**Kick-off: driverless low-lift pallet truck for parts and mail carts**

The national postal operator is tendering for trucks to move lean-tube carts between its sorting halls, where staff now push them by hand. We plan 300 trucks a year.

**The carts are fixed**
- Tube is 28 mm. Carts are 545 mm deep, 960 mm wide between posts and 1,030 mm high, on four swivel castors.
- The frame's underside is 100 mm above the floor, with 820 mm free between castors. The truck enters from the wide side.

**Work**
- Carry 1,000 kg including the cart, centred in it. The load may stand 100 mm to one side.
- Travel at 1.1 m/s on level indoor floors.
- Run 5 hours per charge. Existing 48 V charging posts touch the truck's right side, with contacts 305 and 395 mm above the floor.
- Hall gates have kerbs 80 mm high, 900 mm apart. The truck passes between them; the cart's castors pass over them.

**Size**
- With cart: at most 1,350 mm long (goods lifts) and 2,100 mm high (doors).
- Turn round within a 2,100 mm circle.
- Truck mass at most 300 kg.

**People**
- Comply with ISO 3691-4.
- Anyone on foot must be able to take over by hand. The hand controls must survive a 400 N push.
- Carry the operator's 10-inch terminal (VESA 100), centred 1,300 to 1,600 mm above the floor.
- The operator's workshops change wheels, battery and drive with hand tools, and want wearing parts from the open market.

**Cost**
Build cost at most €15,000 per truck, with modest tooling.

**Our means**
We are a mid-sized industrial truck builder with sheet-metal, machining, welding, coating and assembly shops. Outside firms supply castings, forgings, extrusions, plastic and rubber mouldings, heat treatment, plating, hydraulics and electronics.

# The design

**1. What the cart and the kerbs ask of the lift**

The forks must enter under 100 mm and carry the castors over 80 mm. I set the fork tops at 85 mm lowered and 210 mm raised, a 125 mm stroke. The castors then hang 110 mm up, 30 above the kerbs.

The ram lifts the load, fork frame and linkage, about 1,070 kg or 10.5 kN. A load 100 mm off centre shifts 10 kN × 100/430 = 2.3 kN from one fork to the other.

**2. Carry the cart between the wheels**

- A tugger would tow a cart with four swivel castors, which does not track.
- An under-ride vehicle has less than 100 mm of height for its drive.
- A counterbalanced truck with its front axle at the housing's rear face and ballast 300 mm ahead needs 1,000 × 383/300 = 1,280 kg of ballast. The limit is 300 kg in all.

So the forks have their own rollers. Raised, the bogies stand at x = -395 and the load centre at -383, so the rollers carry nearly all the payload.

**3. Lift the forks, not the housing**

If the housing rose too, the safety scanners would rise 125 mm with it. The housing therefore stays down, and the fork frame hangs on a parallelogram of two upper links and two bell cranks with 140 mm levers. Mast channels would guide the frame too, but the cranks are needed anyway to push the rods that swing the roller arms down.

- **Rod force:** with the arms nearly level, 5 kN × 140/32 = 22 kN. On the 20 × 20 mm crank bush that is 55 MPa, or 80 MPa with the load 100 mm off centre.
- **Torque tube, Ø35 × 7:** it joins the cranks so that the forks rise together. The off-centre load twists it with at most 2.3 kN × 140 × 37/32, about 370 N m, or 51 MPa.
- **Forks:** folded 5 mm S355, 170 × 60 mm. Lowered, the Ø80 rollers reach the underside of the deck, so each deck has a window.
- **Heel plate:** 15 mm thick, with no stiffening ribs up its front. Beside the linkage and sensors this keeps at least 32 mm open to the housing for fingers.

**4. Hydraulic ram**

A Ø45 ram gives 12.7 kN at 80 bar and 15.9 kN at the 100 bar relief. At 2 l/min it rises 21 mm/s, so a lift takes 6 s. A ball-screw jack would need its own brake and overload clutch. Here the check and relief valves of a bought power pack do both, and a burst valve in the ram's port guards the hose.

**5. One steered drive wheel**

The fork rollers cannot steer, so the truck must turn about their line. A differential pair of wheels ahead of that line would drag sideways. One wheel that steers ±90°, 620 mm ahead of the bogies, turns the truck about a point between them. The bumper corner sweeps a radius of about 890 mm with the forks raised. Lowered, the bogies stand 685 mm behind the wheel and the radius is about 950 mm.

| Axis | Needed | Available |
|---|---|---|
| Traction | 1,260 kg × 9.81 × 2% × 0.105 m = 26 N m | 65 N m rated, from 2.4 N m through 30:1 |
| Steering, with the truck's whole weight and 11% of a load just lifted on the wheel | 3,650 N × 0.6 × 25 mm = 55 N m | 75 N m rated, from 0.64 N m through 150:1 |
| Lift | 10.5 kN | 12.7 kN at 80 bar |

The Ø210 wheel at 100 rpm gives 1.1 m/s. The traction motor stands upright on the steering axis and turns with the wheel. Motor, gearbox, slewing bearing and steering drive hang on one 15 mm plate with six bolts, so the whole unit comes out downwards.

**6. Seeing and being stopped**

Two safety scanners sit behind slots in the skirt's front corners, with windows 110 to 140 mm above the floor, over the kerbs. A contact edge runs round the front. A scanner is 86 mm tall and the forks are 60 mm, so none fits at the tips, and travel forks first is held to 0.3 m/s. No scanner covers the path behind them, so on its own the truck backs up only where the navigation computer's map shows a marked cart bay or goods-lift entrance. The operator must keep these clear of people.

The navigation lidar stands on a Ø76 × 3 mast, well above the cart. The terminal is clamped to the same mast at 1,443 mm.

**7. Taking over by hand**

A tiller steers by wire. At 400 N on the lowered grips, 417 mm from the turning axis, the turn stop takes 167 N m. At its 30 mm radius that is 5.6 kN, or 75 MPa on the 6.2 mm of the tower cap that the pin's full diameter meets. Steel stops take the push at both ends of pitch. Driving is allowed only between 15° and 68°.

**8. Power and wiring**

48 V × 23 Ah = 1,104 Wh, which lasts 5 hours at an average of 220 W. Full-load travel at 1.1 m/s takes 26 N m at 100 rpm, or 270 W at the wheel alone, so the 5 hours need stops and empty runs. Unbroken, that is 270 W × 5 h = 1,350 Wh, so a larger battery must go in; its size has to be worked out with losses and electronics, and it adds mass. Whether it fits must be checked, as the contactors above and the cables on both sides leave room only towards the hood. Two copper bars, 26 mm high and centred at 303 and 393 mm, meet the charging posts.

- The traction cables lie in a loose coil of a turn and three quarters round the motor.
- The tiller's leads pass through its hollow spindle.
- The mast's leads run inside the tube.
- The pressure hose drops through the bay plate to the ram's foot.

**9. Making 300 a year within the cost**

- **Frame, fork and linkage plates:** laser-cut, folded or rolled where needed, and mostly welded. Castings would need patterns for each shape. Pivot holes that run through several welded plates are reamed in line after welding.
- **Hood:** vacuum-formed ABS. It needs only one raised tool, and 1.5° of draft.
- **Tiller shells, cover, throttles and pad:** injection-moulded. All but the cover need bosses, sockets or closed grips, which vacuum forming cannot give. They are small, so their tools are too.
- **Mast, tiller arm, torque tube:** sawn from tube. The head box, 160 × 116 × 4 mm, is no stock section, so it is folded and welded.
- **Pins, axles, piston rod, ram barrel and gland, spindle:** turned. Pins, axles and piston rod are then ground, and the barrel is honed.
- **Bought:** motors, gearboxes, slewing bearing, wheels, rollers, castors, power pack, battery, sensors, controls, bearings, bushes and seals.

**10. Assembly**

1. Weld the drive frame, drill its two dowel holes in a jig, and coat it. Weld and coat the fork frame, rocker, arms, mast and tiller parts.
2. Press in bushes; build rollers and bogies.
3. Fit rocker, rods and arms to the fork frame.
4. Fit castors, scanners, tiller and mast to the drive frame.
5. Pin in the ram, then the fork frame.
6. Fit the electrical plates, then the cable arm.
7. Bolt up the drive unit from below; fit straps, power pack and battery.
8. Fit lamps, edge and hood; test lift, brake and stop circuit at rated load.

For service, four screws free the hood, and with two more out and its leads unplugged the battery slides out forwards. A toe jack goes under the skirt for a wheel change. Stands must hold the truck before anyone reaches under it, and a lifting table the drive unit before its bolts come out. The antistatic straps come off before the drive unit is let down.

**11. Check against the brief**

| Target | Verdict |
|---|---|
| 1,000 kg, also 100 mm off centre | Forces worked out above; to be tested |
| Enter under 100 mm, pass 80 mm kerbs | Met: 85 mm lowered, castors 110 mm up |
| 820 mm free between the cart's castors | Met: 600 mm over both forks |
| Kerbs 900 mm apart | Met: 793 mm over the safety edge |
| Length 1,350 mm | Met: 1,205 mm |
| Height 2,100 mm | Met: 1,870 mm |
| 2,100 mm turning circle | Met: about 1,780 mm raised, 1,900 mm lowered |
| Truck 300 kg | Estimated 260 kg before the larger battery; to be weighed |
| 1.1 m/s | Met hood first; missed forks first, 0.3 m/s. Is that fast enough for backing under a cart? |
| 5 hours | Missed in unbroken full-load travel; with stops and empty runs, to be tested |
| Charging posts | Met: both contacts land on the bars |
| Take over by hand | Met while the truck has power: the tiller steers and drives by wire. Without power the brake can be released by hand, but nothing steers the wheel; a way to move a dead truck must be worked out |
| 400 N on the controls | To be tested |
| Terminal at 1,300 to 1,600 mm | Met: 1,443 mm, VESA 100 |
| ISO 3691-4 | Not shown: the safety functions' performance levels must be worked out, and stability, braking and the detection of people tested |
| Hand-tool service, open-market wearing parts | Met for the present battery and for wearing parts: standard bearings, bushes and rollers. Missed for the drive: like the wheel it is bolted on, but the truck must be raised about 480 mm plus the lowered table's height to take out the drive unit. That is beyond a toe jack, and lifting only the front would tilt the truck steeply; a way to raise it level must be found and tested |
| €15,000 | Not costed: parts and shop hours must be priced before release. Served by cut plate, sawn sections, the formed hood and a single drive wheel |

**Grip and load position stay open.** The payload adds little weight to the drive wheel, so grip for driving and braking comes from the truck itself. A load centred beyond the bogies takes weight off the wheel, so the rating holds only for a cart close to the heel. The truck refuses to lift until the heel plate's load sensor sees the cart there. The cart's round tube should stand 55 mm away; 12 mm more puts the load over the bogies. A plain sensor with 100 mm reach would pass a cart 33 mm beyond that, so this one has background suppression, set to 60 mm. It must still be proved on the round tube. Braking must be tested with the cart loaded towards the fork tips. If the wheel slips, the bogies must move back, which widens the turning circle and puts more of a load just lifted on the steered wheel, so both sums must be done again. The stopping distance must be measured before the scanner fields are set.

**To the buyer.** The model that follows still lacks the larger battery, a way to move a dead truck, and the workshop stands, table and means of raising the truck level. Before release these must be added, compliance with ISO 3691-4 shown, the load sensor proved on the cart's tube, the limit on backing up tested, and the cart bays and lift entrances marked and kept clear. All but the battery and the way to move a dead truck guard people.

design.py (build123d, millimetres) builds the pieces and their assembly, and ends with product, the parts list, where each made piece names the folder of its shop programs. Its other words: bodies: what moves as one, the first standing still; joins: how the copies of a body hold; joints: a tree, each at 0 in the pose drawn; stops: copies that meet at the end of a range; loops: pins that close a linkage; couples: gears, screws, belts and cables; rolls: how it runs on the floor; cables: drawn only; order: each copy with the way it comes from, and how far; show: about six seconds of the product at work; along: threaded on before the wire is fixed; carries: the load of its use; yearly: how many are made in a year; spec: the ratings, loads, sizes and flows of such a product; drives: what moves each axis; tools: tool points with their payload; unit: two parts of one bought reducer or screw. Part 1 of 5:

FILE: design.py
"""Driverless low-lift pallet truck, forks raised under a lean-tube cart.

x = 0 is the housing's rear face and +x points to the hood; the floor is z = 0.
"""

import functools
from bisect import bisect
from math import acos, asin, atan2, cos, degrees, hypot, pi, radians, sin, sqrt, tan

from build123d import *


X, Y, Z = Vector(1, 0, 0), Vector(0, 1, 0), Vector(0, 0, 1)
SIDES, LEAD_IN = (-1, 1), 0.5
EDGE_BREAK = 0.25  # on the cut edges of plates that are too large to tumble
UP = (Align.CENTER, Align.CENTER, Align.MIN)
TAP_DRILL = {3: 2.5, 4: 3.3, 5: 4.2, 6: 5.0, 8: 6.8, 10: 8.5, 12: 10.2, 16: 14.0}
CLEAR = {3: 3.4, 4: 4.5, 5: 5.5, 6: 6.6, 8: 9.0, 10: 11.0, 12: 13.5}
PITCH = {3: 0.5, 4: 0.7, 5: 0.8, 6: 1.0, 8: 1.25, 10: 1.5, 12: 1.75, 16: 2.0}

# Housing
HALF, DECK, UNDERSIDE, SKIN, SHOULDER_R = 360, 768, 35, 3, 45
SEAM_LOW, SEAM_HIGH = 197, 125
STEER_X = 225
TONGUE_R, TONGUE_ROOT = 77, 162
SKIRT_T, SKIRT_TOP, SKIRT_FRONT, SKIRT_R = 5, 220, 390, 90
SCAN_SLOT_Z, SCAN_SLOT_X, SCAN_SLOT_Y, SHELF_T, SHELF_REAR = (108, 160), 215, 185, 3, 225
LAMP_Z, LAMP_H, LAMP_T, LAMP_LEG = 187, 14, 5, 25
PANEL_HOLE = 22.3  # IEC 60947-5-1 cut-out
STOP_BUTTON, START_BUTTON = (80, 285), (30, -266)
KEY_SWITCH, SIDE_BUTTON, SERVICE_SOCKET = (26, 645), (84, 650), (84, 602)
SPEAKER, SPEAKER_SCREW, GRILLE_R, GRILLE_PITCH = (60, 512), 29, 31, 11
SIDE_SLOTS = [(40, 453), (119, 453)]
DATA_PLATE, DATA_PLATE_SIZE = (66, 77), (126, 76, 1)
CHARGER, CHARGER_SIZE, CHARGER_R, CHARGER_SCREW = (76, 348), (144, 146, 14), 16, 50
BAR_SIZE, BAR_PITCH, BAR_SCREW, BAR_SUNK = (104, 26, 8), 45, 35, 6
SPACER, WELD_NUT, NUT_WASHER, BAR_BUSH = (6.4, 10, 6), (5, 12, 6), (5.3, 15, 1.2), (8.2, 14, 13)  # bore, diameter and length
BAR_SLEEVE, LUG_REACH, LUG_BARREL = (5.3, 8, CHARGER_SIZE[2] - BAR_SUNK + BAR_BUSH[2]), 24, 7  # the bars' terminals stand 10 clear of the wrapper
GROMMET_D, SLEEVE_PLAY = 10, 0.5
EDGE_Z, EDGE_D, EDGE_R, EDGE_GRIP, EDGE_PATH = 50, 30, 112, 8, [(135, 376), (430, 385)]

# Hood
HOOD_REAR, HOOD_BOTTOM, HOOD_TOP, HOOD_WALL, HOOD_DRAFT, HOOD_CROWN = 120, 221, 764, 3, 1.5, 6
HOOD_ROWS = [  # z, front, half width at the rear edge, corner along x, corner along y
    (195, 391, 356, 86, 86), (222, 391, 356, 86, 86), (300, 390, 356, 86, 86), (400, 381, 356, 86, 84),
    (500, 363, 356, 86, 80), (600, 334, 356, 86, 74), (680, 299, 356, 86, 66), (715, 274, 356, 86, 58),
    (735, 246, 353, 84, 52), (748, 206, 347, 74, 46), (757, 162, 338, 56, 40), (764, 122, 329, 40, 34), (772, 78, 318, 30, 30)]
HOOD_LEVELS = [195, 210, 225, 237, 247, 256, 265, 275, 287, 302, 322, 350, 385, 425, 465, 505, 545, 580, 610, 636, 659, 679, 696, 710, 721, 730, 737, 743, 748, 752, 756, 760, 764, 768, 772]
RECESS_HALF, RECESS_Z, RECESS_R, RECESS_RAMP, RECESS_DEPTH = 244, (240, 756), 55, 28, 12
NOSE_X, NOSE_R, NOSE_LEAN, NOSE_CURVE, NOSE_BLEND = 298, 64, 14, 1250, [(195, 40), (600, 42), (700, 56), (740, 84), (772, 120)]  # blend: z, width
HOOD_SCREW_X, SLEEVE_HOLE, HOOD_SLEEVE_L = (215, 270), 8, HOOD_WALL + 0.2

# Drive frame
WALL_T, WALL_GATE, WALL_SLOT_Y, WALL_SLOT_Z = 6, (292, 275), 50, (350, 685)  # the slot clears the link pin's clips
BAY_Z, BAY_T, BAY_FRONT, BAY_CORNER, BAY_OPENING = 312, 12, 355, (285, 265), 180
TOWER_Y, TOWER_T, TOWER_FRONT, TOWER_WAY, TOWER_WAY_SIZE = 45, 10, 135, (89, 712), (82, 40, 12)
CAP_T, CAP_HALF = 10, 60
CAP_Z = DECK - SKIN - CAP_T
CHEEK_T, CHEEK_GAP, CHEEK_REAR, CHEEK_BOTTOM, CHEEK_TABS, TAB_SIZE, TAB_PLAY = 8, 24, 70, 125, (110, 240), (30, 10), 0.6
CORNER_Z, CORNER_T, CORNER_REAR = 162, 8, 140
CASTOR, CASTOR_HOLES, CASTOR_D, CASTOR_W, CASTOR_TRAIL = (195, 286), (80, 60), 80, 30, 25
SCANNER, SCANNER_W, SCANNER_Z, SCANNER_EARS = (337, 307), 60, (110, 140, 196), 40  # z: under the window, over it, and the top
STRAP = (320, 145)
CARRIER_T, WAY_D = 5, 24
CABLE_ARM_Z, CABLE_ARM_T, WING, CABLE_CLAMP, CABLE_CLAMP_D, ANTENNA_AT = 572, 3, (255, 100), (170, 69), 30, (238, 76)
ARM_FLANGE, ARM_SCREW_Z, WING_ROOT, WING_NOTCH = (60, 26), 588, 146, (175, 44)  # flange: half width, height; notch: x, half width
HEEL_CLIP, WALL_CLIP, TOWER_CLIPS, P_CLIP_REACH, P_CLIP_D = (-70, 335), (150, 298), [(40, 400), (40, 575)], 10, 7

# Drive and steering unit
WHEEL_D, WHEEL_W, HUB_D, HUB_RIM, HUB_WEB, HUB_BORE, WHEEL_PCD = 210, 70, 170, 10, (8, 20), 50, 76
AXLE_Z, HUB_BEAD = WHEEL_D / 2, (3, 20)  # the tyre is cast and bonded round the rim's bead: height, width
MOUNT_T, MOUNT_X, MOUNT_HALF, MOUNT_DOWELS, DOWEL = 15, (95, 352), 190, [(120, s * 150) for s in SIDES], (8, 20)
MOUNT_Z = BAY_Z - MOUNT_T
MOUNT_REAR_R = 60  # the plate's rear corners pass the ends of the lever pins as the unit goes in from below
MOUNT_BOLTS = [(x, s * y) for x, y in ((114, 108), (166, 174), (330, 165)) for s in SIDES]
MODULE, RING_TEETH, PINION_TEETH, BACKLASH = 2.5, 100, 20, 0.15
PINION_Y = MODULE * (RING_TEETH + PINION_TEETH) / 2
RING_Z, RING_H, RING_BORE, RING_PILOT, RING_RACE, INNER_PCD, OUTER_PCD = 255, 30, 120, 130, 180, 150, 210
FLANGE_T, FLANGE_BOLTS = 12, (30, 150, 210, 270, 330)
PINION_W, PINION_HUB, PINION_BORE, PINION_KEY = 28, (30, 42), 14, (5, 9.3)
MOTOR_Z, LAY_Y = 290, 68
TRACTION_RATIOS, STEER_RATIO, STEER_RANGE = (5, 6), 30, 90
LUG_ANGLE, LIMIT_ANGLE, STOP_ANGLE, STOP_SIZE = 225, 97, 108, (40, 20, 10)  # the lug trips a switch at 92 degrees and meets a block at 99
REDUCER_H, SERVO_PCD, SERVO_PILOT = 75, 70, 50  # 60 mm servo flange
MOTOR_PCD, MOTOR_PILOT = 90, 70  # 80 mm servo flange

# Forks
STROKE, FORK_TOP, FORK_H, FORK_W, FORK_T, FORK_BEND, FORK_Y, FORK_TIP = 125, 210, 60, 170, 5, 6, 215, -760
HEEL_X, HEEL_T, HEEL_TOP, HEEL_R = -47, 15, 660, 60
NOSE_HALF = FORK_W / 2 - FORK_T - FORK_BEND
FORK_NOSE_X, FORK_NOSE_H, FORK_TAPER_X = FORK_TIP + NOSE_HALF, 33, -600
WINDOW_X, WINDOW_W, EAR_SLOT_X, EAR_SLOT_W = (-640, -385), 104, (-362, -290), 16
TIP_SENSOR_X, TIP_SENSOR_SCREW, LOAD_SENSOR = -728, 10, (110, 234)
DUCT_D, DUCT_T, DUCT_L, DUCT_X = 12, 2, 180, (-610, -240)
ROLLER_D, ROLLER_W, CORE_D, ROLLER_PITCH = 80, 70, 60, 104

# Lift linkage
LINK_T, PIN_D, PIN_PLAY, BUSH_D, EYE_R, EYE_BUSH_L = 12, 16, 0.05, 18, 18, 15
CRANK_PIN_D, CRANK_BUSH, CRANK_T = 20, 23, 20
CLIP_SIZES = {PIN_D: (12, 1.3, 23), CRANK_PIN_D: (15, 1.5, 29)}  # DIN 6799: groove, thickness, outside
LEVER, CRANK, CRANK_LEAN, CRANK_HUB, SHAFT_D, SHAFT_BUSH = 140, 37, 8, 21, 25, 28
LEVER_ANGLE = degrees(asin(STROKE / 2 / LEVER))
TUBE_AT, TUBE_D, TUBE_T, TUBE_VENT = (60, -5), 35, 7, 3  # EN 10305-1 tube; its place from the shaft, along the lever and across it
CRANK_SCREW, CRANK_SCREW_ANGLE, CRANK_SCALLOP, SHAFT_FLAT = (8, 16), 30, (42, 11), (10, 11)  # scallop: distance from the shaft, radius; flat: width, distance from the axis
ARM, EAR, EAR_ANGLE, EAR_R, SPACER_AT, SPACER_D = 140, 32, 105, 16, 30, 25
BOGIE_Y = ROLLER_W / 2 + 2
ARM_Y = BOGIE_Y + LINK_T + 1
PIVOT_Y, PIVOT_T, PIVOT_HALF, PIVOT_LOBE, PIN_FLAT = ARM_Y + LINK_T + 1, 10, 65, 22, (8, 6.8)  # flat: width, distance from the axis
RIB_GAP, RIB_R = 28, 23
HEAD_PLATE_Y, HEAD_PLATE_FOOT, UPPER_LINK_Y = 19, 460, 32
BAR_SECTION, ROD_D, ROD_THREAD = (32, 25), 20, (16, 46)
CLEVIS_SECTION, CLEVIS_GAP, CLEVIS_NOSE, CLEVIS_SLOT, CLEVIS_LENGTH = (CHEEK_GAP + 2 * CHEEK_T, 30), CRANK_T + 2, 15, 52, 78
CLEVIS_RELIEF = (26, 20, 4)  # it passes under the rocker shaft as the forks come down: from the pin, length, depth
RAM_X, RAM_FOOT_Z, RAM_TOP_Z = 55, 250, 630
RAM_D, BARREL_D, BARREL_BORE, BARREL_L, GLAND_THREAD = 35, 60, 45, 195, (50, 1.5, 20)
FOOT_SIZE, FOOT_SEAT = (65, 88, 45), 3
PORT_X, PORT_D, PORT_PITCH, PORT_CORE, PORT_DEPTH, PASSAGE_D = 18, 13.16, 1.337, 11.8, 10, 6  # G1/4
BARREL_Z = RAM_FOOT_Z + FOOT_SIZE[2] / 2 - FOOT_SEAT
GLAND_Z, GLAND_L, GLAND_HEAD = BARREL_Z + BARREL_L, 29, 12
PISTON_STOP, WELD_RELIEF = (24, 16), (BARREL_BORE + 1, 14)  # the piston's boss lands on the foot, with the seal clear of the weld: diameter, length
PISTON_D, PISTON_L, PISTON_Z = BARREL_BORE - 0.5, 24, BARREL_Z + STROKE + PISTON_STOP[1]
SEAL_GROOVE, BAND_GROOVE, WIPER_GROOVE = (37, 4, 11), (40, 13, 18.8), (41, 4, 9)  # diameter, from z, to z

# Mast
MAST_X, MAST_D, MAST_T, MAST_TOP, PLUG_T, PLUG_PCD, MAST_WAY = 65, 76, 3, 1720, 15, 50, 30
BOX_SIZE, BOX_T, BOX_R, BOX_FLOOR_T, LID_T, LID_SCREWS = (116, 160, 56), 4, 8, 5, 4, [(42, -66), (-42, 66)]
LIDAR_SIZE, LIDAR_SCREWS, LIDAR_HEAD = (98, 98, 48), 76, (33, 41, 42)
BRACKET_T, BRACKET_HALF, BRACKET_Z = 3, 43, (1725, 1772)
SPOT, SPOT_TILT, CAMERA, CAMERA_TILT = (214, 1766), 50, (166, 1686), 35
SLEEVE_D, SLEEVE_T, SLEEVE_Z, SLEEVE_SCREWS = 89, 6, (1412, 1526), (1447, 1498)
SCREEN_Z, SCREEN_SIZE, SCREEN_PLATE, VESA = 1443, (270, 205, 50), (130, 4), 100
SLEEVE_X = MAST_X - (SLEEVE_D - 2 * SLEEVE_T - MAST_D) / 2
SCREEN_X = SLEEVE_X + SLEEVE_D / 2 + SCREEN_PLATE[1]

# Tiller
FRICTION_D, FRICTION_T, FRICTION_SQUEEZE = (86, 100), 4, 0.6  # wool felt SAE F-5, 0.26 g/cm3
YOKE_Z, YOKE_T, YOKE_X, YOKE_HALF, YOKE_CHEEK_T = DECK + FRICTION_T - FRICTION_SQUEEZE, 15, (160, 277), 58, 8
YOKE_TOP = YOKE_Z + YOKE_T
TILLER_X, TILLER_W, TILLER_DEPTH, TILLER_T, TILLER_Z, TILLER_MITRE = 238, 80, 50, 3, (811, 1150), 20
PITCH_AT, PITCH_RANGE, TURN_RANGE = (233, 845), 80, 60  # the wheel steers 1.5 times as far as the tiller turns
HUB_HOLE, BUFFER_D, BUFFER_PROUD, PITCH_STOP_T, PITCH_STOP_TOP, STOP_RIB_T = 24.2, 23, 0.5, 15, 890, 8
SPRING_LOW, SPRING_HIGH, TILLER_SLOT = (255, 818), (238, 1095), (48, 24, 890, 985)
COVER_T, COVER_R, COVER_DRAFT, COVER_SCREW, COVER_SILL = 3, 8, 1.5, (211, 779), 816
COVER_OUTLINE, COVER_LEAN, COVER_FRONT_SCREWS = [(150, 771), (168, 872), (206, 916), (266, 920), (280, 820)], 2.4, (793, 810)
SPINDLE_BORE, SPINDLE_HEAD, SPINDLE_Z, HOUSING_D, HOUSING_Z, HOUSING_FLANGE, HOUSING_PCD, ENCODER_PCD = 15, 35, 622, 72, 670, (104, 8), 90, 64
SPINDLE_D, BEARING_D, BEARING_W, BEARING_SPACER = 30, 55, 13, (31, 38)  # two 6006 bearings
TURN_STOP_R, TURN_STOP_D, DECK_HOLE = 30, 12, 76
INTERLOCK_R, INTERLOCK_ANGLE, DRIVE_PITCH, CAM_R = 30, 80, (15, 68), (22, 38)  # it drives only between these pitches
SHELL_Z, SHELL_HALF, SHELL_T, SHELL_DRAFT, SHELL_R = (1078, 1321), 47, 3, 2.5, 9
SHELL_BLEND, SHELL_ROUND, ROOT_R = 1.5, 4, 1  # radii where two walls meet, in the corner and behind it, and at the roots of bosses and ribs
SHELL_CROWN = {1: (33, 45, 28), -1: (33, 42, 37)}  # depth from the parting at the bottom, the middle and the top
GRIP_D, GRIP_R, GRIP_PATH = 33, 42, [(30, 1263), (208, 1258), (160, 1134), (30, 1115)]
WEB_T, WEB_OUTLINE = 11, [(20, 1246), (166, 1153), (146, 1131), (20, 1115)]
SHELL_SCREWS, SHELL_FIXINGS = [(s * y, z) for y, z in ((100, 1261), (118, 1128)) for s in SIDES], [(s * 28, z) for z in (1094, 1140) for s in SIDES]
CROWN_SCREWS, FRONT_PANEL, FRONT_PANEL_Z, FRONT_PANEL_RISE = [(s * 27, 1306) for s in SIDES], (70, 160, 8), 1170, 2
TILLER_BUTTONS, TILLER_SOCKETS = [(-76, 1166), (76, 1166), (0, 1190)], [(-14, -22), (14, -22), (21, 4), (0, 28), (0, -29)]
KNOB_T, KNOB_DRAFT = 2.4, 1
THROTTLE_Z, THROTTLE_Y, THROTTLE_W, THROTTLE_RANGE, PAD_Z, PAD_TRAVEL = 1293, 49, 32, 15, 1325, 3
SPINE_X, SPINE_T, TILLER_BOARD, TILLER_BOARD_Z = TILLER_X - TILLER_DEPTH / 2 + TILLER_T, 5, (60, 70), 1200

# Electrics
BOARD_T, BOARD_INSET, BOARD_LIFT = 1.6, 4, 5
PLATE_X, PLATE_T = WALL_T + SPACER[2], 4
CONTROL_PLATE, POWER_PLATE = ((66, 346), (335, 715)), ((-310, -62), (584, 730))
IO_BOARD, IO_BOARD_AT, IO_PITCH, IO_ROW = (140, 80), (142, 650), 13.5, 32
DISTRIBUTOR_AT, DISTRIBUTOR_SIZE = (0, 172), (70, 26, 14, 4)
UNITS = {  # y, z, length between the ears, width, height, sockets, ears upright
    "Servo drive": (205, 402, 190, 100, 55, 12, False), "Navigation computer": (175, 527, 170, 110, 55, 9, False),
    "Safety controller": (309, 527, 110, 56, 70, 16, True), "Network switch": (243, 648, 76, 50, 30, 5, True), "Wi-Fi client": (299, 648, 76, 50, 28, 3, True),
    "Converter": (-118, 656, 76, 62, 40, 4, True), "Pump contactor": (-178, 656, 70, 46, 58, 3, True), "Main contactor": (-230, 656, 70, 46, 58, 4, True),
    "Fuse holder": (-277, 656, 110, 30, 34, 7, True), "Logic fuse block": (-75, 656, 64, 20, 34, 5, True)}
BATTERY_AT, BATTERY_SIZE, TRAY_T, TRAY_H = (135, -205), (220, 200, 250), 2, 40
BATTERY_SOCKETS = [(150, y) for y in (-277, -254, -234, -160, -134, -200)]  # plus, charge plus and minus, twice minus, CAN
BATTERY_SCREWS = [(258, BATTERY_AT[1] + s * 70) for s in SIDES]
PUMP_X, PUMP_Y, PUMP_Z, PUMP_BLOCK, PUMP_BRACKET_T, PUMP_SCREW = 140, 285, 455, (90, 90, 70), 8, 32
TIE_BOLT, PUMP_MOTOR_L, STUD_X, SOLENOID_AT, PRESSURE_PORT, FLOW_VALVE = 32, 140, 20, (20, -87, 10), (-22, -59, -15), (-22, -57, 18)
TANK_D, TANK_L, TANK_NOSE, TANK_T, TANK_SPIGOT = 84, 92, 60, 3, 14  # 0.6 litres, three times what the ram takes
PUMP_FEET = [(106, PUMP_Y + s * 28) for s in SIDES]

# Cart
CART_X, CART_HALF, CART_TUBE, CART_LEVELS, CART_WHEEL = (-655, -112), 480, 28, (FORK_TOP + 14, 620, 1130), (75, 28, 110)
CART_SLOPE = ((-655, 1120), (-112, 872))
CART_CASTORS = [((CART_X[0], -CART_HALF), 20), ((CART_X[0], CART_HALF), 200), ((CART_X[1], -CART_HALF), -10), ((CART_X[1], CART_HALF), 0)]


def polar(origin, r, angle):
    return origin[0] + r * cos(radians(angle)), origin[1] + r * sin(radians(angle))


def ring_of(origin, pcd, count, first=0):
    return [polar(origin, pcd / 2, first + k * 360 / count) for k in range(count)]


def corners_of(origin, length, width):
    return [(origin[0] + a * length / 2, origin[1] + b * width / 2) for a in SIDES for b in SIDES]


def heading(a, b):
    return degrees(atan2(b[1] - a[1], b[0] - a[0]))


# The linkage's pins as (x, z), forks raised
ROCKER_AT, UPPER_AT, ARM_AT = (-9, 212), (-12, 550), (-320, 158)
LEVER_AT, LINK_AT = polar(ROCKER_AT, LEVER, -LEVER_ANGLE), polar(UPPER_AT, LEVER, -LEVER_ANGLE)
CRANK_AT = polar(ROCKER_AT, CRANK, -90 - CRANK_LEAN)
ARM_ANGLE = 180 + degrees(asin((ARM_AT[1] - ROLLER_D / 2) / ARM))
BOGIE_AT, EAR_AT = polar(ARM_AT, ARM, ARM_ANGLE), polar(ARM_AT, EAR, ARM_ANGLE - EAR_ANGLE)
ROD_ANGLE, ROD_SPAN = heading(EAR_AT, CRANK_AT), hypot(CRANK_AT[0] - EAR_AT[0], CRANK_AT[1] - EAR_AT[1])
ROD_LENGTH = round(ROD_SPAN - BAR_SECTION[0] / 2 - CLEVIS_LENGTH + 22)
TILLER_REAR = TILLER_X - TILLER_DEPTH / 2
STOP_APEX, BUFFER_AT = (polar(PITCH_AT, (PITCH_AT[0] - TILLER_REAR + r) / cos(radians(PITCH_RANGE / 2)), 180 - PITCH_RANGE / 2) for r in (0, BUFFER_D / 2 - BUFFER_PROUD))
LIFT_SENSORS = [polar(polar(LINK_AT, LEVER / 2, 180 + s * LEVER_ANGLE), EYE_R - 2, 180 + s * (LEVER_ANGLE + 90)) for s in SIDES]  # the link's edge covers one at each end
STEER_AT = (STEER_X, 0)
STEER_SENSORS = [polar(STEER_AT, OUTER_PCD / 2, LUG_ANGLE + s * LIMIT_ANGLE) for s in SIDES]
STOP_ANGLES = [LUG_ANGLE + s * STOP_ANGLE for s in SIDES]
STOP_R, STOP_SCREW = RING_RACE / 2 + 3 + STOP_SIZE[0] / 2, 10


def facing(point, way, x_dir=None):
    """The place at a point, with the piece's z axis along a direction."""
    way = Vector(way)
    return Plane(point, x_dir=x_dir or (Y if abs(way.X) > 0.9 else X - way * way.dot(X)), z_dir=way).location


def upright(y, point=(0, 0), angle=0):
    """The place of a plate that is drawn in (x, z) and is thick toward -y from this face."""
    return Pos(point[0], y, point[1]) * Rot(90, 0, 0) * Rot(0, 0, angle)


def pair(middle, gap, thickness):
    """The +y faces of two plates that stand a gap to each side of a middle."""
    return [middle - gap, middle + gap + thickness]


def across(point, y, way=1):
    """The place at (x, z) and y, with the piece's z axis along y."""
    return facing((point[0], y, point[1]), Y * way)


def turned(profile):
    """A solid of revolution about z from (radius, z) corners."""
    with BuildPart() as part:
        with BuildSketch(Plane.XZ):
            Polygon(*profile, align=None)
        revolve(axis=Axis.Z)
    return part.part


def steps(*rows, bore=0):
    """The profile of a stepped round piece from rows of (diameter, from z, to z)."""
    return [(bore / 2, rows[0][1]), *[(d / 2, z) for d, *span in rows for z in span], (bore / 2, rows[-1][2])]


def link_face(a, ra, b, rb):
    """Two circles and their common tangents."""
    way, spread = heading(a, b), degrees(acos((ra - rb) / hypot(b[0] - a[0], b[1] - a[1])))
    with BuildSketch() as face:
        with BuildLine():
            Line(polar(a, ra, way - spread), polar(b, rb, way - spread))
            ThreePointArc(polar(b, rb, way - spread), polar(b, rb, way), polar(b, rb, way + spread))
            Line(polar(b, rb, way + spread), polar(a, ra, way + spread))
            ThreePointArc(polar(a, ra, way + spread), polar(a, ra, way + 180), polar(a, ra, way - spread))
        make_face()
    return face.sketch


def outline(*corners):
    """A face through corners (u, v) or (u, v, radius)."""
    with BuildSketch() as face:
        points = [c[:2] for c in corners]
        turn = sum(a[0] * b[1] - a[1] * b[0] for a, b in zip(points, points[1:] + points[:1]))
        Polygon(*(points if turn > 0 else points[::-1]), align=None)
        for u, v, *radius in corners:
            if radius:
                fillet(face.vertices().sort_by_distance((u, v, 0))[0], radius[0])
    return face.sketch


def mirrored(*corners, axis=1):
    """The corners of one half followed by those of the other, with that coordinate turned round."""
    return [*corners, *[(*c[:axis], -c[axis], *c[axis + 1:]) for c in reversed(corners)]]


def block(x, y, z):
    """A box between pairs of coordinates."""
    return Solid.make_box(abs(x[1] - x[0]), abs(y[1] - y[0]), abs(z[1] - z[0]), Plane((min(x), min(y), min(z))))


def rod(d, start, way, length):
    return Solid.make_cylinder(d / 2, length, Plane(start, z_dir=way))


def drilled(d, start, way, depth, core=None):
    """A blind hole with the point of its 118 degree drill; a tapped one runs on at the core size for three pitches and a half."""
    end = depth + (3.5 * PITCH[d] if core else 0)
    rim = [(d / 2, 0), (d / 2, depth), *([(core / 2, depth), (core / 2, end)] if core else [])]
    with BuildPart(mode=Mode.PRIVATE) as hole:
        add(turned([(0, 0), *rim, (0, end + rim[-1][0] / tan(radians(59)))]))
    return hole.part.moved(facing(start, way))


def holes(d, points):
    """Round faces at these points."""
    return [Pos(*p) * Face(Wire.make_circle(d / 2)) for p in points]


def mouths(part, *diameters):
    """The rims of the bores of these diameters."""
    return [e for e in part.edges().filter_by(GeomType.CIRCLE) if e.is_closed and any(abs(2 * e.radius - d) < 0.001 for d in diameters)]


def creases(part, inside=True):
    """The edges where two faces meet in an inside corner, or in an outside one."""
    first, found = {}, []
    for face in part.faces():
        for edge in face.edges():
            other = first.setdefault(edge, face)
            if other is not face:
                turn = other.normal_at(edge @ 0.5).cross(face.normal_at(edge @ 0.5)).dot(edge % 0.5)
                found += [edge] * (turn > 0.2 if inside else turn < -0.2)
    return found


def cut_edges(part):
    """The square edges that the laser leaves, but for the rims of round holes."""
    return [edge for edge in creases(part, inside=False) if not edge.is_closed]


def gear_face(teeth, backlash, first=0):
    """A spur gear of 20 degree involute teeth, one of them centred on the first angle."""
    pitch = MODULE * teeth / 2
    base, tip, root = pitch * cos(radians(20)), pitch + MODULE, pitch - 1.25 * MODULE
    involute = lambda r: tan(acos(base / r)) - acos(base / r)
    half = lambda r: degrees((pi * MODULE / 2 - backlash) / (2 * pitch) + involute(pitch) - involute(max(r, base)))
    low, edges = max(base, root), []
    for k in range(teeth):
        at = lambda r, s, k=k: polar((0, 0), r, first + k * 360 / teeth + s * half(r))
        for s in SIDES:
            edges.append(Edge.make_three_point_arc(at(low, s), at((low + tip) / 2, s), at(tip, s)))
            if root < low:
                edges.append(Edge.make_line(at(root, s), at(low, s)))
        edges += [Edge.make_line(at(tip, -1), at(tip, 1)), Edge.make_line(at(root, 1), at(root, -1, k + 1))]
    return Face(Wire(edges))


# ---------------------------------------------------------------- Housing and drive frame

def shoulder_face(inset, bottom):
    """The housing's section in (y, z)."""
    return outline(*mirrored((HALF - inset, bottom), (HALF - inset, DECK - inset, SHOULDER_R - inset), axis=0))


EDGE_WAY_X = EDGE_PATH[0][0] - 17
CHARGER_SCREWS = [(CHARGER[0] + s * CHARGER_SCREW, CHARGER[1]) for s in SIDES]
SPEAKER_SCREWS = [(SPEAKER[0] + s * SPEAKER_SCREW, SPEAKER[1] + s * SPEAKER_SCREW) for s in SIDES]


def make_wrapper(brushed=True):
    shoulder = DECK - SHOULDER_R
    root = (SEAM_HIGH, TONGUE_ROOT)
    touch = polar(STEER_AT, TONGUE_R, heading(STEER_AT, root) - degrees(acos(TONGUE_R / hypot(STEER_X - SEAM_HIGH, TONGUE_ROOT))))
    with BuildPart() as part:
        with BuildSketch(Plane.YZ):
            add(shoulder_face(0, UNDERSIDE))
            add(shoulder_face(SKIN, 0), mode=Mode.SUBTRACT)
        extrude(amount=STEER_X + TONGUE_R + 10)
        with BuildSketch(Plane.XZ):
            add(outline((SEAM_LOW, 0), (SEAM_LOW, SKIRT_TOP), (SEAM_HIGH, shoulder - SKIN, 20), (SEAM_HIGH, shoulder), (SKIRT_FRONT, shoulder), (SKIRT_FRONT, 0)))
        extrude(amount=HALF, both=True, mode=Mode.SUBTRACT)
        with BuildSketch(Plane.XY.offset(shoulder)):
            add(outline(*mirrored((SKIRT_FRONT, HALF), (SEAM_HIGH, HALF), (*root, 40), touch)))
            add(holes(2 * TONGUE_R, [STEER_AT]), mode=Mode.SUBTRACT)
            add(holes(PANEL_HOLE, [START_BUTTON, *[(STOP_BUTTON[0], s * STOP_BUTTON[1]) for s in SIDES]]))
            add(holes(MAST_D + 0.8, [(MAST_X, 0)]) + holes(DECK_HOLE, [STEER_AT]))
        extrude(amount=SHOULDER_R, mode=Mode.SUBTRACT)
        with BuildSketch(Plane.XZ.offset(HALF)):
            add(holes(PANEL_HOLE, [KEY_SWITCH, SIDE_BUTTON, SERVICE_SOCKET]) + holes(CLEAR[5], CHARGER_SCREWS) + holes(CLEAR[4], SPEAKER_SCREWS))
            add(holes(BAR_BUSH[1] + 2, corners_of(CHARGER, 2 * BAR_SCREW, 2 * BAR_PITCH)))
            for k in range(-2, 3):
                with Locations((SPEAKER[0] + k * GRILLE_PITCH, SPEAKER[1])):
                    SlotOverall(round(2 * sqrt(GRILLE_R ** 2 - (k * GRILLE_PITCH) ** 2)), 5, rotation=90)
            with Locations(*SIDE_SLOTS):
                SlotOverall(28, 7)
        extrude(amount=-SKIN, mode=Mode.SUBTRACT)
        add(rod(GROMMET_D, (EDGE_WAY_X, HALF, EDGE_Z), -Y, SKIN), mode=Mode.SUBTRACT)
        if brushed:
            chamfer(cut_edges(part.part), EDGE_BREAK)
    return part.part


def skirt_face(inset, rear):
    """The skirt's plan."""
    return outline(*mirrored((rear, HALF - inset), (SKIRT_FRONT - inset, HALF - inset, SKIRT_R - inset)))


LAMP_WAY = (SKIRT_FRONT - SKIRT_R - LAMP_LEG + 10, LAMP_Z)


def make_skirt(brushed=True):
    """A toe jack goes under its sides for a change of wheel."""
    with BuildPart() as part:
        with BuildSketch(Plane.XY.offset(UNDERSIDE)):
            add(skirt_face(0, SEAM_LOW))
            add(skirt_face(SKIRT_T, 0), mode=Mode.SUBTRACT)
        extrude(amount=SKIRT_TOP - UNDERSIDE)
        add([block((SCAN_SLOT_X, SKIRT_FRONT), (s * SCAN_SLOT_Y, s * HALF), SCAN_SLOT_Z) for s in SIDES], mode=Mode.SUBTRACT)
        add(rod(GROMMET_D, (LAMP_WAY[0], -HALF, LAMP_Z), Y, 2 * HALF), mode=Mode.SUBTRACT)
        if brushed:
            chamfer(cut_edges(part.part), EDGE_BREAK)
    return part.part


def make_scanner_shelf():
    """The floor of the recess in the skirt's corner."""
    side, front = HALF - SKIRT_T, SKIRT_FRONT - SKIRT_T
    with BuildPart() as part:
        with BuildSketch():
            add(outline((SHELF_REAR, side), (SHELF_REAR, side - 5), (front - 5, SCAN_SLOT_Y), (front, SCAN_SLOT_Y), (front, side, SKIRT_R - SKIRT_T)))
        extrude(amount=SHELF_T)
    return part.part


def plate_screws(plate):
    (y0, y1), (z0, z1) = plate
    return corners_of(((y0 + y1) / 2, (z0 + z1) / 2), y1 - y0 - 24, z1 - z0 - 24)


def make_rear_wall(brushed=True):
    with BuildPart() as part:
        with BuildSketch():
            add(shoulder_face(SKIN, UNDERSIDE))
            add(outline(*mirrored((WALL_GATE[0], 0), (*WALL_GATE, 12), axis=0)), mode=Mode.SUBTRACT)
            add(outline(*mirrored(*[(WALL_SLOT_Y, z, 4) for z in WALL_SLOT_Z], axis=0)), mode=Mode.SUBTRACT)
            add(holes(6, plate_screws(CONTROL_PLATE) + plate_screws(POWER_PLATE)) + holes(4, [(WALL_CLIP[0] + P_CLIP_REACH, WALL_CLIP[1])]), mode=Mode.SUBTRACT)
        extrude(amount=WALL_T)
        if brushed:
            chamfer(cut_edges(part.part), EDGE_BREAK)
    return part.part


def hood_seat(x):
    """Half the width inside the hood, at the bay plate."""
    return (HOOD_ROWS[2][2] - HOOD_WALL) - (x - HOOD_REAR) * tan(radians(HOOD_DRAFT))


def hood_screw(x, side, out=0):
    """A point on the bay plate's edge, or that far outside it, and the way out."""
    way = Vector(sin(radians(HOOD_DRAFT)), side * cos(radians(HOOD_DRAFT)), 0)
    return Vector(x, side * hood_seat(x), BAY_Z + BAY_T / 2) + way * out, way


HOSE_WAY, HOSE_WAY_D, CHARGER_WAY, RIGHT_WAY, LEFT_WAY = (66, 88), 42, (165, -328), (242, -328), (295, 255)
BAY_WAYS, CHEEK_FACES = [CHARGER_WAY, RIGHT_WAY, LEFT_WAY], [face for s in SIDES for face in pair(s * FORK_Y, CHEEK_GAP / 2, CHEEK_T)]


def make_bay_plate():
    with BuildPart() as part:
        with BuildSketch():
            add(outline(*mirrored((WALL_T, HALF - SKIN), (HOOD_REAR - 5, HALF - SKIN), (HOOD_REAR - 5, hood_seat(HOOD_REAR - 5)), (BAY_CORNER[0], hood_seat(BAY_CORNER[0]), 10), (BAY_FRONT, BAY_CORNER[1], 10))))
            add(outline(*mirrored((0, TOWER_Y + TOWER_T), (STEER_X, TOWER_Y + TOWER_T))), mode=Mode.SUBTRACT)
            add(holes(BAY_OPENING, [STEER_AT]) + holes(38, STEER_SENSORS) + holes(HOSE_WAY_D, [HOSE_WAY]) + holes(WAY_D, BAY_WAYS), mode=Mode.SUBTRACT)
            with Locations((STEER_X + 6, PINION_Y)):
                RectangleRounded(88, 76, 8, mode=Mode.SUBTRACT)
            with Locations(*[(x, y - CHEEK_T / 2) for x in CHEEK_TABS for y in CHEEK_FACES]):
                Rectangle(TAB_SIZE[0] + TAB_PLAY, CHEEK_T + TAB_PLAY, mode=Mode.SUBTRACT)
            add(holes(10, MOUNT_BOLTS) + holes(DOWEL[0] + 0.1, MOUNT_DOWELS) + holes(8, PUMP_FEET) + holes(6, BATTERY_SCREWS), mode=Mode.SUBTRACT)
        extrude(amount=BAY_T)
        for point, way in [hood_screw(x, s) for x in HOOD_SCREW_X for s in SIDES]:
            add(drilled(6, point - Z * BAY_Z, -way, 12, TAP_DRILL[6]), mode=Mode.SUBTRACT)
    return part.part


TOWER_PINS = [(RAM_X, RAM_FOOT_Z), LINK_AT]


def make_tower_plate():
    with BuildPart() as part:
        with BuildSketch():
            add(outline((22, RAM_FOOT_Z - 26, 15), (88, RAM_FOOT_Z - 26, 15), (88, BAY_Z), (TOWER_FRONT, BAY_Z), (TOWER_FRONT, 680, 40), (168, CAP_Z - 12), (168, CAP_Z), (WALL_T, CAP_Z), (WALL_T, WALL_GATE[1] + 10)))
            add(holes(PIN_D, TOWER_PINS) + holes(12, LIFT_SENSORS) + holes(34, [(RAM_X, RAM_TOP_Z)]), mode=Mode.SUBTRACT)
            add(holes(4, [(x - P_CLIP_REACH, z) for x, z in TOWER_CLIPS]), mode=Mode.SUBTRACT)
            with Locations(TOWER_WAY):
                RectangleRounded(*TOWER_WAY_SIZE, mode=Mode.SUBTRACT)
        extrude(amount=TOWER_T)
        chamfer(mouths(part, PIN_D), LEAD_IN)
        add(drilled(5, (TOWER_FRONT, ARM_SCREW_Z, TOWER_T / 2), -X, 12, TAP_DRILL[5]), mode=Mode.SUBTRACT)
    return part.part


def make_tower_grommet():
    length, width, r = TOWER_WAY_SIZE
    with BuildPart() as part:
        for grow, depth in ((0.15, -TOWER_T), (1.5, 1.5)):
            with BuildSketch():
                RectangleRounded(length + 2 * grow, width + 2 * grow, r + grow)
                RectangleRounded(length - 4, width - 4, r - 2, mode=Mode.SUBTRACT)
            extrude(amount=depth)
    return part.part


def make_tower_cap():
    with BuildPart() as part:
        with BuildSketch():
            add(outline(*mirrored((WALL_T, CAP_HALF), (STEER_X, CAP_HALF))))
            add(holes(2 * CAP_HALF, [STEER_AT]))
            add(holes(MAST_WAY, [(MAST_X, 0)]) + holes(CLEAR[8], ring_of((MAST_X, 0), PLUG_PCD, 4, 45)), mode=Mode.SUBTRACT)
            add(holes(SPINDLE_HEAD + 2, [STEER_AT]) + holes(6, ring_of(STEER_AT, HOUSING_PCD, 4, 45)), mode=Mode.SUBTRACT)
            SlotArc(Edge.make_three_point_arc(*[polar(STEER_AT, TURN_STOP_R, a) for a in (-TURN_RANGE, 0, TURN_RANGE)]), TURN_STOP_D + 0.6, mode=Mode.SUBTRACT)
        extrude(amount=CAP_T)
    return part.part


ANTENNAS = [(ANTENNA_AT[0], s * ANTENNA_AT[1]) for s in SIDES]


def make_cable_arm():
    """Its wings hold the top of the traction motor's cable coil, and the antennas clear of the steel housing. It goes on after the control plate."""
    t, (half, height), bend = CABLE_ARM_T, ARM_FLANGE, TOWER_FRONT + 2 * CABLE_ARM_T
    with BuildPart() as part:
        with BuildSketch():
            add(outline(*mirrored((bend, half), (WING_ROOT, half), (WING_ROOT, WING[1], 10), (*WING, 10), (WING[0], WING_NOTCH[1], 10), (*WING_NOTCH, 10))))
            add(holes(CABLE_CLAMP_D, [CABLE_CLAMP]) + holes(12.5, ANTENNAS), mode=Mode.SUBTRACT)
        extrude(amount=t)
        with BuildSketch(Plane.XZ):
            add(outline((bend + t, 0), (TOWER_FRONT, 0, 2 * t), (TOWER_FRONT, height), (TOWER_FRONT + t, height), (TOWER_FRONT + t, t, t), (bend + t, t)))
        extrude(amount=half, both=True)
        add([rod(CLEAR[5], (TOWER_FRONT, s * (TOWER_Y + TOWER_T / 2), ARM_SCREW_Z - CABLE_ARM_Z), X, t) for s in SIDES], mode=Mode.SUBTRACT)
    return part.part


CLAMPED = [(12, (0, 5)), (4, (5, -7)), (4, (-5, -7))]  # motor, brake and encoder cable
MAST_LEADS = [(d, polar((0, 0), 9, angle)) for d, angle in ((4, 240), (5, 295), (4, 20), (4, 75), (3, 135))]  # lidar twice, spot lamp, camera, buzzer


def make_cable_clamp(hole, wall, leads):
    with BuildPart() as part:
        add(turned(steps((hole + 0.4, -wall - 3, 0), (hole + 5, 0, 3))))
        add([rod(d + 0.2, (*p, 3), -Z, 20) for d, p in leads], mode=Mode.SUBTRACT)
    return part.part


def make_p_clip():
    """It holds a 5 mm cable along x, and its foot points along y."""
    with BuildPart() as part:
        with BuildSketch(Plane.YZ):
            Circle(P_CLIP_D / 2, align=(Align.CENTER, Align.MIN))
            Rectangle(P_CLIP_REACH + 5, 2, align=Align.MIN)
            add(holes(5.1, [(0, P_CLIP_D / 2)]), mode=Mode.SUBTRACT)
        extrude(amount=5, both=True)
        with Locations((0, P_CLIP_REACH)):
            Hole(CLEAR[4] / 2)
    return part.part


def make_cheek(brushed=True):
    """Its tabs stand in the bay plate's slots, and its front ends above the scanner's beam."""
    front, beam = SKIRT_FRONT - SKIRT_T, SCANNER[0]
    with BuildPart() as part:
        with BuildSketch():
            add(outline((CHEEK_REAR + 15, CHEEK_BOTTOM, 20), (beam, CHEEK_BOTTOM, 5), (beam, CORNER_Z, 10), (front, CORNER_Z), (front, SKIRT_TOP - 5), (BAY_FRONT - 10, SKIRT_TOP + 10), (BAY_FRONT - 10, BAY_Z), (CHEEK_REAR, BAY_Z)))
            with Locations(*[(x, BAY_Z) for x in CHEEK_TABS]):
                Rectangle(*TAB_SIZE, align=(Align.CENTER, Align.MIN))
            add(outline((160, 190, 20), (300, 190, 20), (300, 275, 20), (160, 275, 20)), mode=Mode.SUBTRACT)
            add(holes(CRANK_PIN_D, [LEVER_AT]) + holes(6, [STRAP]), mode=Mode.SUBTRACT)
        extrude(amount=CHEEK_T)
        if brushed:
            chamfer(cut_edges(part.part), EDGE_BREAK)
        chamfer(mouths(part, CRANK_PIN_D), LEAD_IN)
    return part.part


CASTOR_SCREWS = corners_of(CASTOR, *CASTOR_HOLES)
SCANNER_SCREWS = [polar(SCANNER, s * SCANNER_EARS, -45) for s in SIDES]


def make_corner_plate():
    inner, outer, front = FORK_Y + CHEEK_GAP / 2 + CHEEK_T, HALF - SKIRT_T, SKIRT_FRONT - SKIRT_T
    with BuildPart() as part:
        with BuildSketch():
            add(outline((CORNER_REAR, inner), (front, inner), (front, outer, SKIRT_R - SKIRT_T), (CORNER_REAR, outer)))
            with Locations(polar(SCANNER, SCANNER_W / 2, 45)):
                RectangleRounded(2 * SCANNER_W + 2, SCANNER_W + 2, 4, rotation=45, mode=Mode.SUBTRACT)
            add(holes(8, CASTOR_SCREWS) + holes(5, SCANNER_SCREWS), mode=Mode.SUBTRACT)
        extrude(amount=CORNER_T)
    return part.part


def rim_face(rear, play=0):
    """The plan of the rim that carries the safety edge, behind its switching chamber."""
    (x0, y0), (x1, y1) = EDGE_PATH
    back = EDGE_D / 2 - EDGE_GRIP - play
    return outline(*mirrored((rear, y0 - back + (y1 - y0) * (rear - x0) / (x1 - x0)), (x1 - back, y1 - back, EDGE_R - back)))


def make_bumper_carrier():
    with BuildPart() as part:
        with BuildSketch():
            add(rim_face(EDGE_PATH[0][0]))
            add(skirt_face(0, 0), mode=Mode.SUBTRACT)
        extrude(amount=CARRIER_T)
    return part.part


def make_safety_edge():
    with BuildPart() as part:
        with BuildLine() as path:
            FilletPolyline(*mirrored(*EDGE_PATH), radius=EDGE_R)
        with BuildSketch(Plane(path.wire() @ 0, z_dir=path.wire() % 0)):
            Circle(EDGE_D / 2)
        sweep(path=path.wire())
        with BuildSketch():  # the lips grip the carrier's rim
            add(rim_face(0, 0.3))
        extrude(amount=CARRIER_T / 2 - 0.2, both=True, mode=Mode.SUBTRACT)
    return part.part


def make_battery_tray():
    half = BATTERY_SIZE[1] / 2 + 3
    with BuildPart() as part:
        with BuildSketch(Plane.YZ.offset(-BATTERY_SIZE[0] / 2)):
            add(outline(*mirrored((half + TRAY_T, TRAY_H), (half + TRAY_T, 0, 2 * TRAY_T), axis=0)))
            add(outline(*mirrored((half, TRAY_H), (half, TRAY_T, TRAY_T), axis=0)), mode=Mode.SUBTRACT)
        extrude(amount=BATTERY_SIZE[0] + 25)
        with BuildSketch():
            add(holes(9, [(x - BATTERY_AT[0], y - BATTERY_AT[1]) for x, y in BATTERY_SCREWS]))
        extrude(amount=TRAY_T, mode=Mode.SUBTRACT)
    return part.part


def smooth(rows, z):
    """The row at height z, on curves that pass through the given rows without overshooting them."""
    k = min(max(bisect([r[0] for r in rows], z) - 1, 0), len(rows) - 2)
    rate = lambda i, j: (rows[i + 1][j] - rows[i][j]) / (rows[i + 1][0] - rows[i][0])
    h, out = rows[k + 1][0] - rows[k][0], []
    t = (z - rows[k][0]) / h
    for j in range(1, len(rows[0])):
        a, b, c = rate(max(k - 1, 0), j), rate(k, j), rate(min(k + 1, len(rows) - 2), j)
        p, q = (2 * u * v / (u + v) if u * v > 0 else 0 for u, v in ((a, b), (b, c)))
        out.append((1 + 2 * t) * (1 - t) ** 2 * rows[k][j] + t * (1 - t) ** 2 * h * p + t * t * (3 - 2 * t) * rows[k + 1][j] + t * t * (t - 1) * h * q)
    return out


def hood_point(s, z):
    """A point of the hood's outside: s runs from 0 on the centre line over the front to 1, round the corner to 2 and back along the side to 3."""
    front, half, along, wide = smooth(HOOD_ROWS, z)
    y = (half - wide) * min(s, 1)
    x = front - HOOD_CROWN * (1 - cos(pi * min(s, 1))) / 2
    # the sunk front panel
    dy, dz = y - RECESS_HALF + RECESS_R, abs(z - sum(RECESS_Z) / 2) - (RECESS_Z[1] - RECESS_Z[0]) / 2 + RECESS_R
    x -= RECESS_DEPTH * (1 - cos(pi * min(max((RECESS_R - hypot(max(dy, 0), max(dz, 0))) / RECESS_RAMP, 0), 1))) / 2
    # the nose under the tiller, blended in
    nose = NOSE_X + (HOOD_TOP - z) * tan(radians(NOSE_LEAN)) - (HOOD_TOP - z) ** 2 / (2 * NOSE_CURVE) - y * y / (2 * NOSE_R)
    blend = smooth(NOSE_BLEND, z)[0]
    x = max(x, nose) + max(1 - abs(x - nose) / blend, 0) ** 3 * blend / 6
    turn = pi / 2 * min(max(s - 1, 0), 1)
    x, y = (x - along * (1 - cos(turn))) * (1 - max(s - 2, 0)), y + wide * sin(turn)
    return Vector(x, y * (1 - tan(radians(HOOD_DRAFT)) * (x - HOOD_REAR) / half), z)


@functools.cache
def hood_body(wall):
    """The solid under the hood's outside, or with a wall under its inside; it runs on past the trimmed edges."""
    stations = [k / 22 for k in range(22)] + [1 + k / 9 for k in range(9)] + [2, 2.06, 2.14, 2.26, 2.45, 2.7, 3]
    spacing = [(hood_point(b, 500) - hood_point(a, 500)).length for a, b in zip(stations, stations[1:])]
    spacing, sections = spacing[::-1] + spacing, []
    for z in HOOD_LEVELS:
        half = []
        for s in stations:
            point = hood_point(s, z)
            normal = (hood_point(s + 0.001, z) - point).cross(hood_point(s, z + 0.01) - point).normalized()
            way = Vector(normal.X, normal.Y * (s > 0), normal.Z * (HOOD_LEVELS[0] < z < HOOD_LEVELS[-1]))  # the end sections stay level
            half.append(point - way * (wall / way.dot(normal)))
        points = [Vector(p.X, -p.Y, p.Z) for p in half[:0:-1]] + half
        curve = Edge.make_spline(points, parameters=[sum(spacing[:k]) for k in range(len(points))])
        sections.append(Wire([curve, Edge.make_line(points[-1], points[0])]))
    return Solid.make_loft(sections)


def make_hood():
    with BuildPart() as part:
        add(block((HOOD_REAR, SKIRT_FRONT + 10), (-HALF, HALF), (HOOD_BOTTOM, HOOD_TOP)))
        add(hood_body(0), mode=Mode.INTERSECT)
        add(hood_body(HOOD_WALL), mode=Mode.SUBTRACT)
        add([rod(SLEEVE_HOLE, *hood_screw(x, s, -2), HOOD_WALL + 4) for x in HOOD_SCREW_X for s in SIDES], mode=Mode.SUBTRACT)
    return part.part


def make_corner_lamp():
    """A band round the skirt's corner, about the corner's centre."""
    inner, outer, leg = SKIRT_R + 0.1, SKIRT_R + LAMP_T, LAMP_LEG
    with BuildPart() as part:
        with BuildSketch():
            add(outline((outer, -leg), (outer, outer, outer), (-leg, outer), (-leg, inner), (inner, inner, inner), (inner, -leg)))
        extrude(amount=LAMP_H / 2, both=True)
        fillet([e for e in part.edges() if abs(e.center().Z) > 1 and hypot(max(e.center().X, 0), max(e.center().Y, 0)) > outer - 0.1], 2)
    return part.part


def make_data_plate():
    with BuildPart() as part:
        with BuildSketch():
            RectangleRounded(*DATA_PLATE_SIZE[:2], 3)
        extrude(amount=DATA_PLATE_SIZE[2])
    return part.part


def make_charging_block():
    length, height, thick = CHARGER_SIZE
    with BuildPart() as part:
        with BuildSketch():
            RectangleRounded(length, height, CHARGER_R)
        extrude(amount=thick)
        chamfer(part.edges().group_by(Axis.Z)[-1], 2)
        with BuildSketch(Plane.XY.offset(thick)):
            with Locations((0, -BAR_PITCH), (0, BAR_PITCH)):
                RectangleRounded(BAR_SIZE[0] + 0.6, BAR_SIZE[1] + 0.6, 6.3)
        extrude(amount=-BAR_SUNK, mode=Mode.SUBTRACT)
        with Locations(*corners_of((0, 0), 2 * BAR_SCREW, 2 * BAR_PITCH)):
            Hole((BAR_SLEEVE[1] + SLEEVE_PLAY) / 2)
        with Locations(*[(s * CHARGER_SCREW, 0, thick) for s in SIDES]):
            CounterBoreHole((WELD_NUT[1] + SLEEVE_PLAY) / 2, (NUT_WASHER[1] + 1) / 2, thick - WELD_NUT[2])
    return part.part


def make_charging_bar():
    with BuildPart() as part:
        with BuildSketch():
            RectangleRounded(*BAR_SIZE[:2], 6)
            add(holes(5, [(s * BAR_SCREW, 0) for s in SIDES]), mode=Mode.SUBTRACT)
        extrude(amount=BAR_SIZE[2])
    return part.part


def make_ring_lug():
    """A crimped M5 lug in its insulating sleeve; the lead leaves along x."""
    with BuildPart() as part:
        with BuildSketch():
            add(link_face((0, 0), 5, (LUG_REACH / 2, 0), 2.5))
            Circle(2.65, mode=Mode.SUBTRACT)
        extrude(amount=1)
        add(rod(LUG_BARREL, (LUG_REACH / 2, 0, LUG_BARREL / 2), X, LUG_REACH / 2))
    return part.part


# ---------------------------------------------------------------- Drive and steering unit

INNER_SCREWS, REDUCER_SCREWS = ring_of(STEER_AT, INNER_PCD, 6), ring_of((STEER_X, PINION_Y), SERVO_PCD, 4, 45)
STOP_SCREWS = [polar(STEER_AT, STOP_R + s * STOP_SCREW, a) for a in STOP_ANGLES for s in SIDES]

def make_mounting_plate():
    """Its two pilots fix the pinion's centre distance, and its dowels the wheel's heading."""
    with BuildPart() as part:
        with BuildSketch():
            add(outline(*mirrored((MOUNT_X[0], MOUNT_HALF, MOUNT_REAR_R), (MOUNT_X[1], MOUNT_HALF, 20))))
            add(holes(RING_PILOT, [STEER_AT]) + holes(CLEAR[8], INNER_SCREWS) + holes(CLEAR[10], MOUNT_BOLTS) + holes(DOWEL[0], MOUNT_DOWELS), mode=Mode.SUBTRACT)
            add(holes(SERVO_PILOT, [(STEER_X, PINION_Y)]) + holes(CLEAR[5], REDUCER_SCREWS), mode=Mode.SUBTRACT)
            add(holes(12, STEER_SENSORS) + holes(6, STOP_SCREWS), mode=Mode.SUBTRACT)
        extrude(amount=MOUNT_T)
    return part.part


def make_stop_block():
    with BuildPart() as part:
        with BuildSketch():
            RectangleRounded(*STOP_SIZE[:2], 2)
        extrude(amount=STOP_SIZE[2])
        with Locations(*[(s * STOP_SCREW, 0, STOP_SIZE[2]) for s in SIDES]):
            CounterSinkHole(CLEAR[6] / 2, 6.72, counter_sink_angle=90)
    return part.part


def race(r):
    """The four-point raceway, as a ridge."""
    return [(r, 9), (r + 6, 15), (r, 21)]


def make_inner_ring():
    top, pilot = MOUNT_Z - RING_Z, (RING_PILOT - 0.04) / 2
    with BuildPart() as part:
        add(turned([(RING_BORE / 2, 3), (RING_RACE / 2, 3), *race(RING_RACE / 2), (RING_RACE / 2, top), (pilot, top), (pilot, top + 4), (pilot - 1, top + 5), (RING_BORE / 2, top + 5)]))
        add([rod(8, (*p, top), -Z, 22) for p in ring_of((0, 0), INNER_PCD, 6)], mode=Mode.SUBTRACT)
    return part.part


RING_HOLES = [(10, polar((0, 0), OUTER_PCD / 2, a)) for a in FLANGE_BOLTS] + [(8, polar((0, 0), OUTER_PCD / 2, LUG_ANGLE))]


def make_toothed_ring():
    r = RING_RACE / 2 + 0.05
    with BuildPart() as part:
        extrude(gear_face(RING_TEETH, BACKLASH, 90 + 180 / RING_TEETH), amount=RING_H, dir=Z)
        add(turned([(0, 0), (r, 0), *race(r), (r, RING_H), (0, RING_H)]), mode=Mode.SUBTRACT)
        add([rod(d, p, Z, RING_H) for d, p in RING_HOLES], mode=Mode.SUBTRACT)
    return part.part


def make_pinion():
    with BuildPart() as part:
        extrude(gear_face(PINION_TEETH, BACKLASH), amount=PINION_W, dir=Z)
        Cylinder(PINION_HUB[0] / 2, PINION_HUB[1], align=UP)
        add([rod(PINION_BORE, (0, 0, 0), Z, PINION_HUB[1]), block((0, PINION_KEY[1]), (-PINION_KEY[0] / 2, PINION_KEY[0] / 2), (0, PINION_HUB[1]))], mode=Mode.SUBTRACT)  # DIN 6885 keyway
    return part.part


def keyed(d, key, z0, z1, play=0):
    """A shaft's end with its parallel key, or with play the bore that takes it."""
    return [rod(d + 2 * play, (0, 0, z0), Z, z1 - z0), block((0, d / 2 + 0.4 * key + play), (-key / 2 + 0.02 - play, key / 2 - 0.02 + play), (z0, z1))]


PINION_Z = RING_Z + 1
REDUCER_NOSE = PINION_Z + 0.5 - BAY_Z


def make_steering_reducer():
    with BuildPart() as part:
        with BuildSketch():
            RectangleRounded(62, 62, 6)
        extrude(amount=REDUCER_H)
        add(turned(steps((SERVO_PILOT - 0.03, -5, 0))))
        add(turned(steps((20.06, -5, 14), (46, 14, 42), (26.06, 42, REDUCER_H - 3), (SERVO_PILOT, REDUCER_H - 3, REDUCER_H))), mode=Mode.SUBTRACT)
        for p in ring_of((0, 0), SERVO_PCD, 4, 45):
            add([rod(5, p, Z, 14), rod(4, (*p, REDUCER_H), -Z, 12)], mode=Mode.SUBTRACT)
    return part.part


def make_reducer_output():
    shoulder = PINION_Z + PINION_HUB[1] - BAY_Z
    with BuildPart() as part:
        add(turned(steps((20, shoulder, 14.05), (44, 14.05, 30))))
        add(keyed(PINION_BORE - 0.03, PINION_KEY[0], REDUCER_NOSE, shoulder))
        add(rod(5, (0, 0, REDUCER_NOSE), Z, 16), mode=Mode.SUBTRACT)
    return part.part


def make_reducer_input():
    with BuildPart() as part:
        add(turned(steps((34, 30.5, 41.95), (26, 41.95, REDUCER_H - 4))))
        add(keyed(14, 5, REDUCER_H - 30, REDUCER_H, 0.005), mode=Mode.SUBTRACT)
    return part.part


def servo_case(flange, pilot, pcd, screw, length, shaft, core):
    """A servo motor's flange and finned stator housing, with the room for its rotor."""
    with BuildPart() as part:
        with BuildSketch():
            RectangleRounded(flange, flange, 7)
            add(holes(CLEAR[screw], ring_of((0, 0), pcd, 4, 45)), mode=Mode.SUBTRACT)
        extrude(amount=10)
        add(turned(steps((pilot - 0.03, -3, 0), (flange - 2, 0, length))))
        add([turned(steps((flange, z, z + 4), bore=flange - 8)) for z in range(24, length - 20, 10)], mode=Mode.SUBTRACT)
        add(block((-flange / 2 - 14, -flange / 2 + 6), (-13, 13), (length - 20, length - 2)))
        add(turned(steps((shaft + 3.06, -3, 25), (core + 1, 25, length - 25), (12.06, length - 25, length))), mode=Mode.SUBTRACT)
    return part.part


def servo_rotor(length, shaft, key, nose, core, tail):
    with BuildPart() as part:
        add(turned(steps((shaft + 3, -2, 25.05), (core, 25.05, length - 25.05), (12, length - 25.05, length + tail))))
        add(keyed(shaft, key, -nose, -2))
    return part.part


STEER_MOTOR_L, TRACTION_MOTOR_L, BRAKE_L, ENCODER_L = 95, 135, 38, 26


def make_steering_stator():
    return servo_case(60, SERVO_PILOT, SERVO_PCD, 4, STEER_MOTOR_L, 14, 32)


def make_steering_rotor():
    return servo_rotor(STEER_MOTOR_L, 14, 5, 30, 32, 14)


def make_traction_stator():
    return servo_case(80, MOTOR_PILOT, MOTOR_PCD, 5, TRACTION_MOTOR_L, 19, 46)


def make_traction_rotor():
    return servo_rotor(TRACTION_MOTOR_L, 19, 6, 35, 46, BRAKE_L + 14)


def make_motor_brake():
    with BuildPart() as part:
        add(turned(steps((78, 0, 8), (72, 8, 16), (78, 16, BRAKE_L), bore=12.2)))
        add(block((-48, -36), (-7, 7), (20, 34)))
        add([rod(7, (0, s * 34, BRAKE_L), Z, 4) for s in SIDES])  # hand release screws, to push a dead truck
    return part.part


def make_motor_encoder():
    with BuildPart() as part:
        Cylinder(28, ENCODER_L, align=UP)
        fillet(part.edges().group_by(Axis.Z)[-1], 4)
        add(block((-38, -24), (-7, 7), (6, 20)))
        add(rod(12.2, (0, 0, 0), Z, 16), mode=Mode.SUBTRACT)
    return part.part


GEAR_Z, GEAR_W = 222, 16
INPUT_R = LAY_Y / (1 + TRACTION_RATIOS[0])


def input_profile(play=0):
    return steps((2 * INPUT_R - 0.5 + 2 * play, GEAR_Z - play, RING_Z - FLANGE_T - play), (32 + 2 * play, RING_Z - FLANGE_T - play, MOTOR_Z - 4 + play))
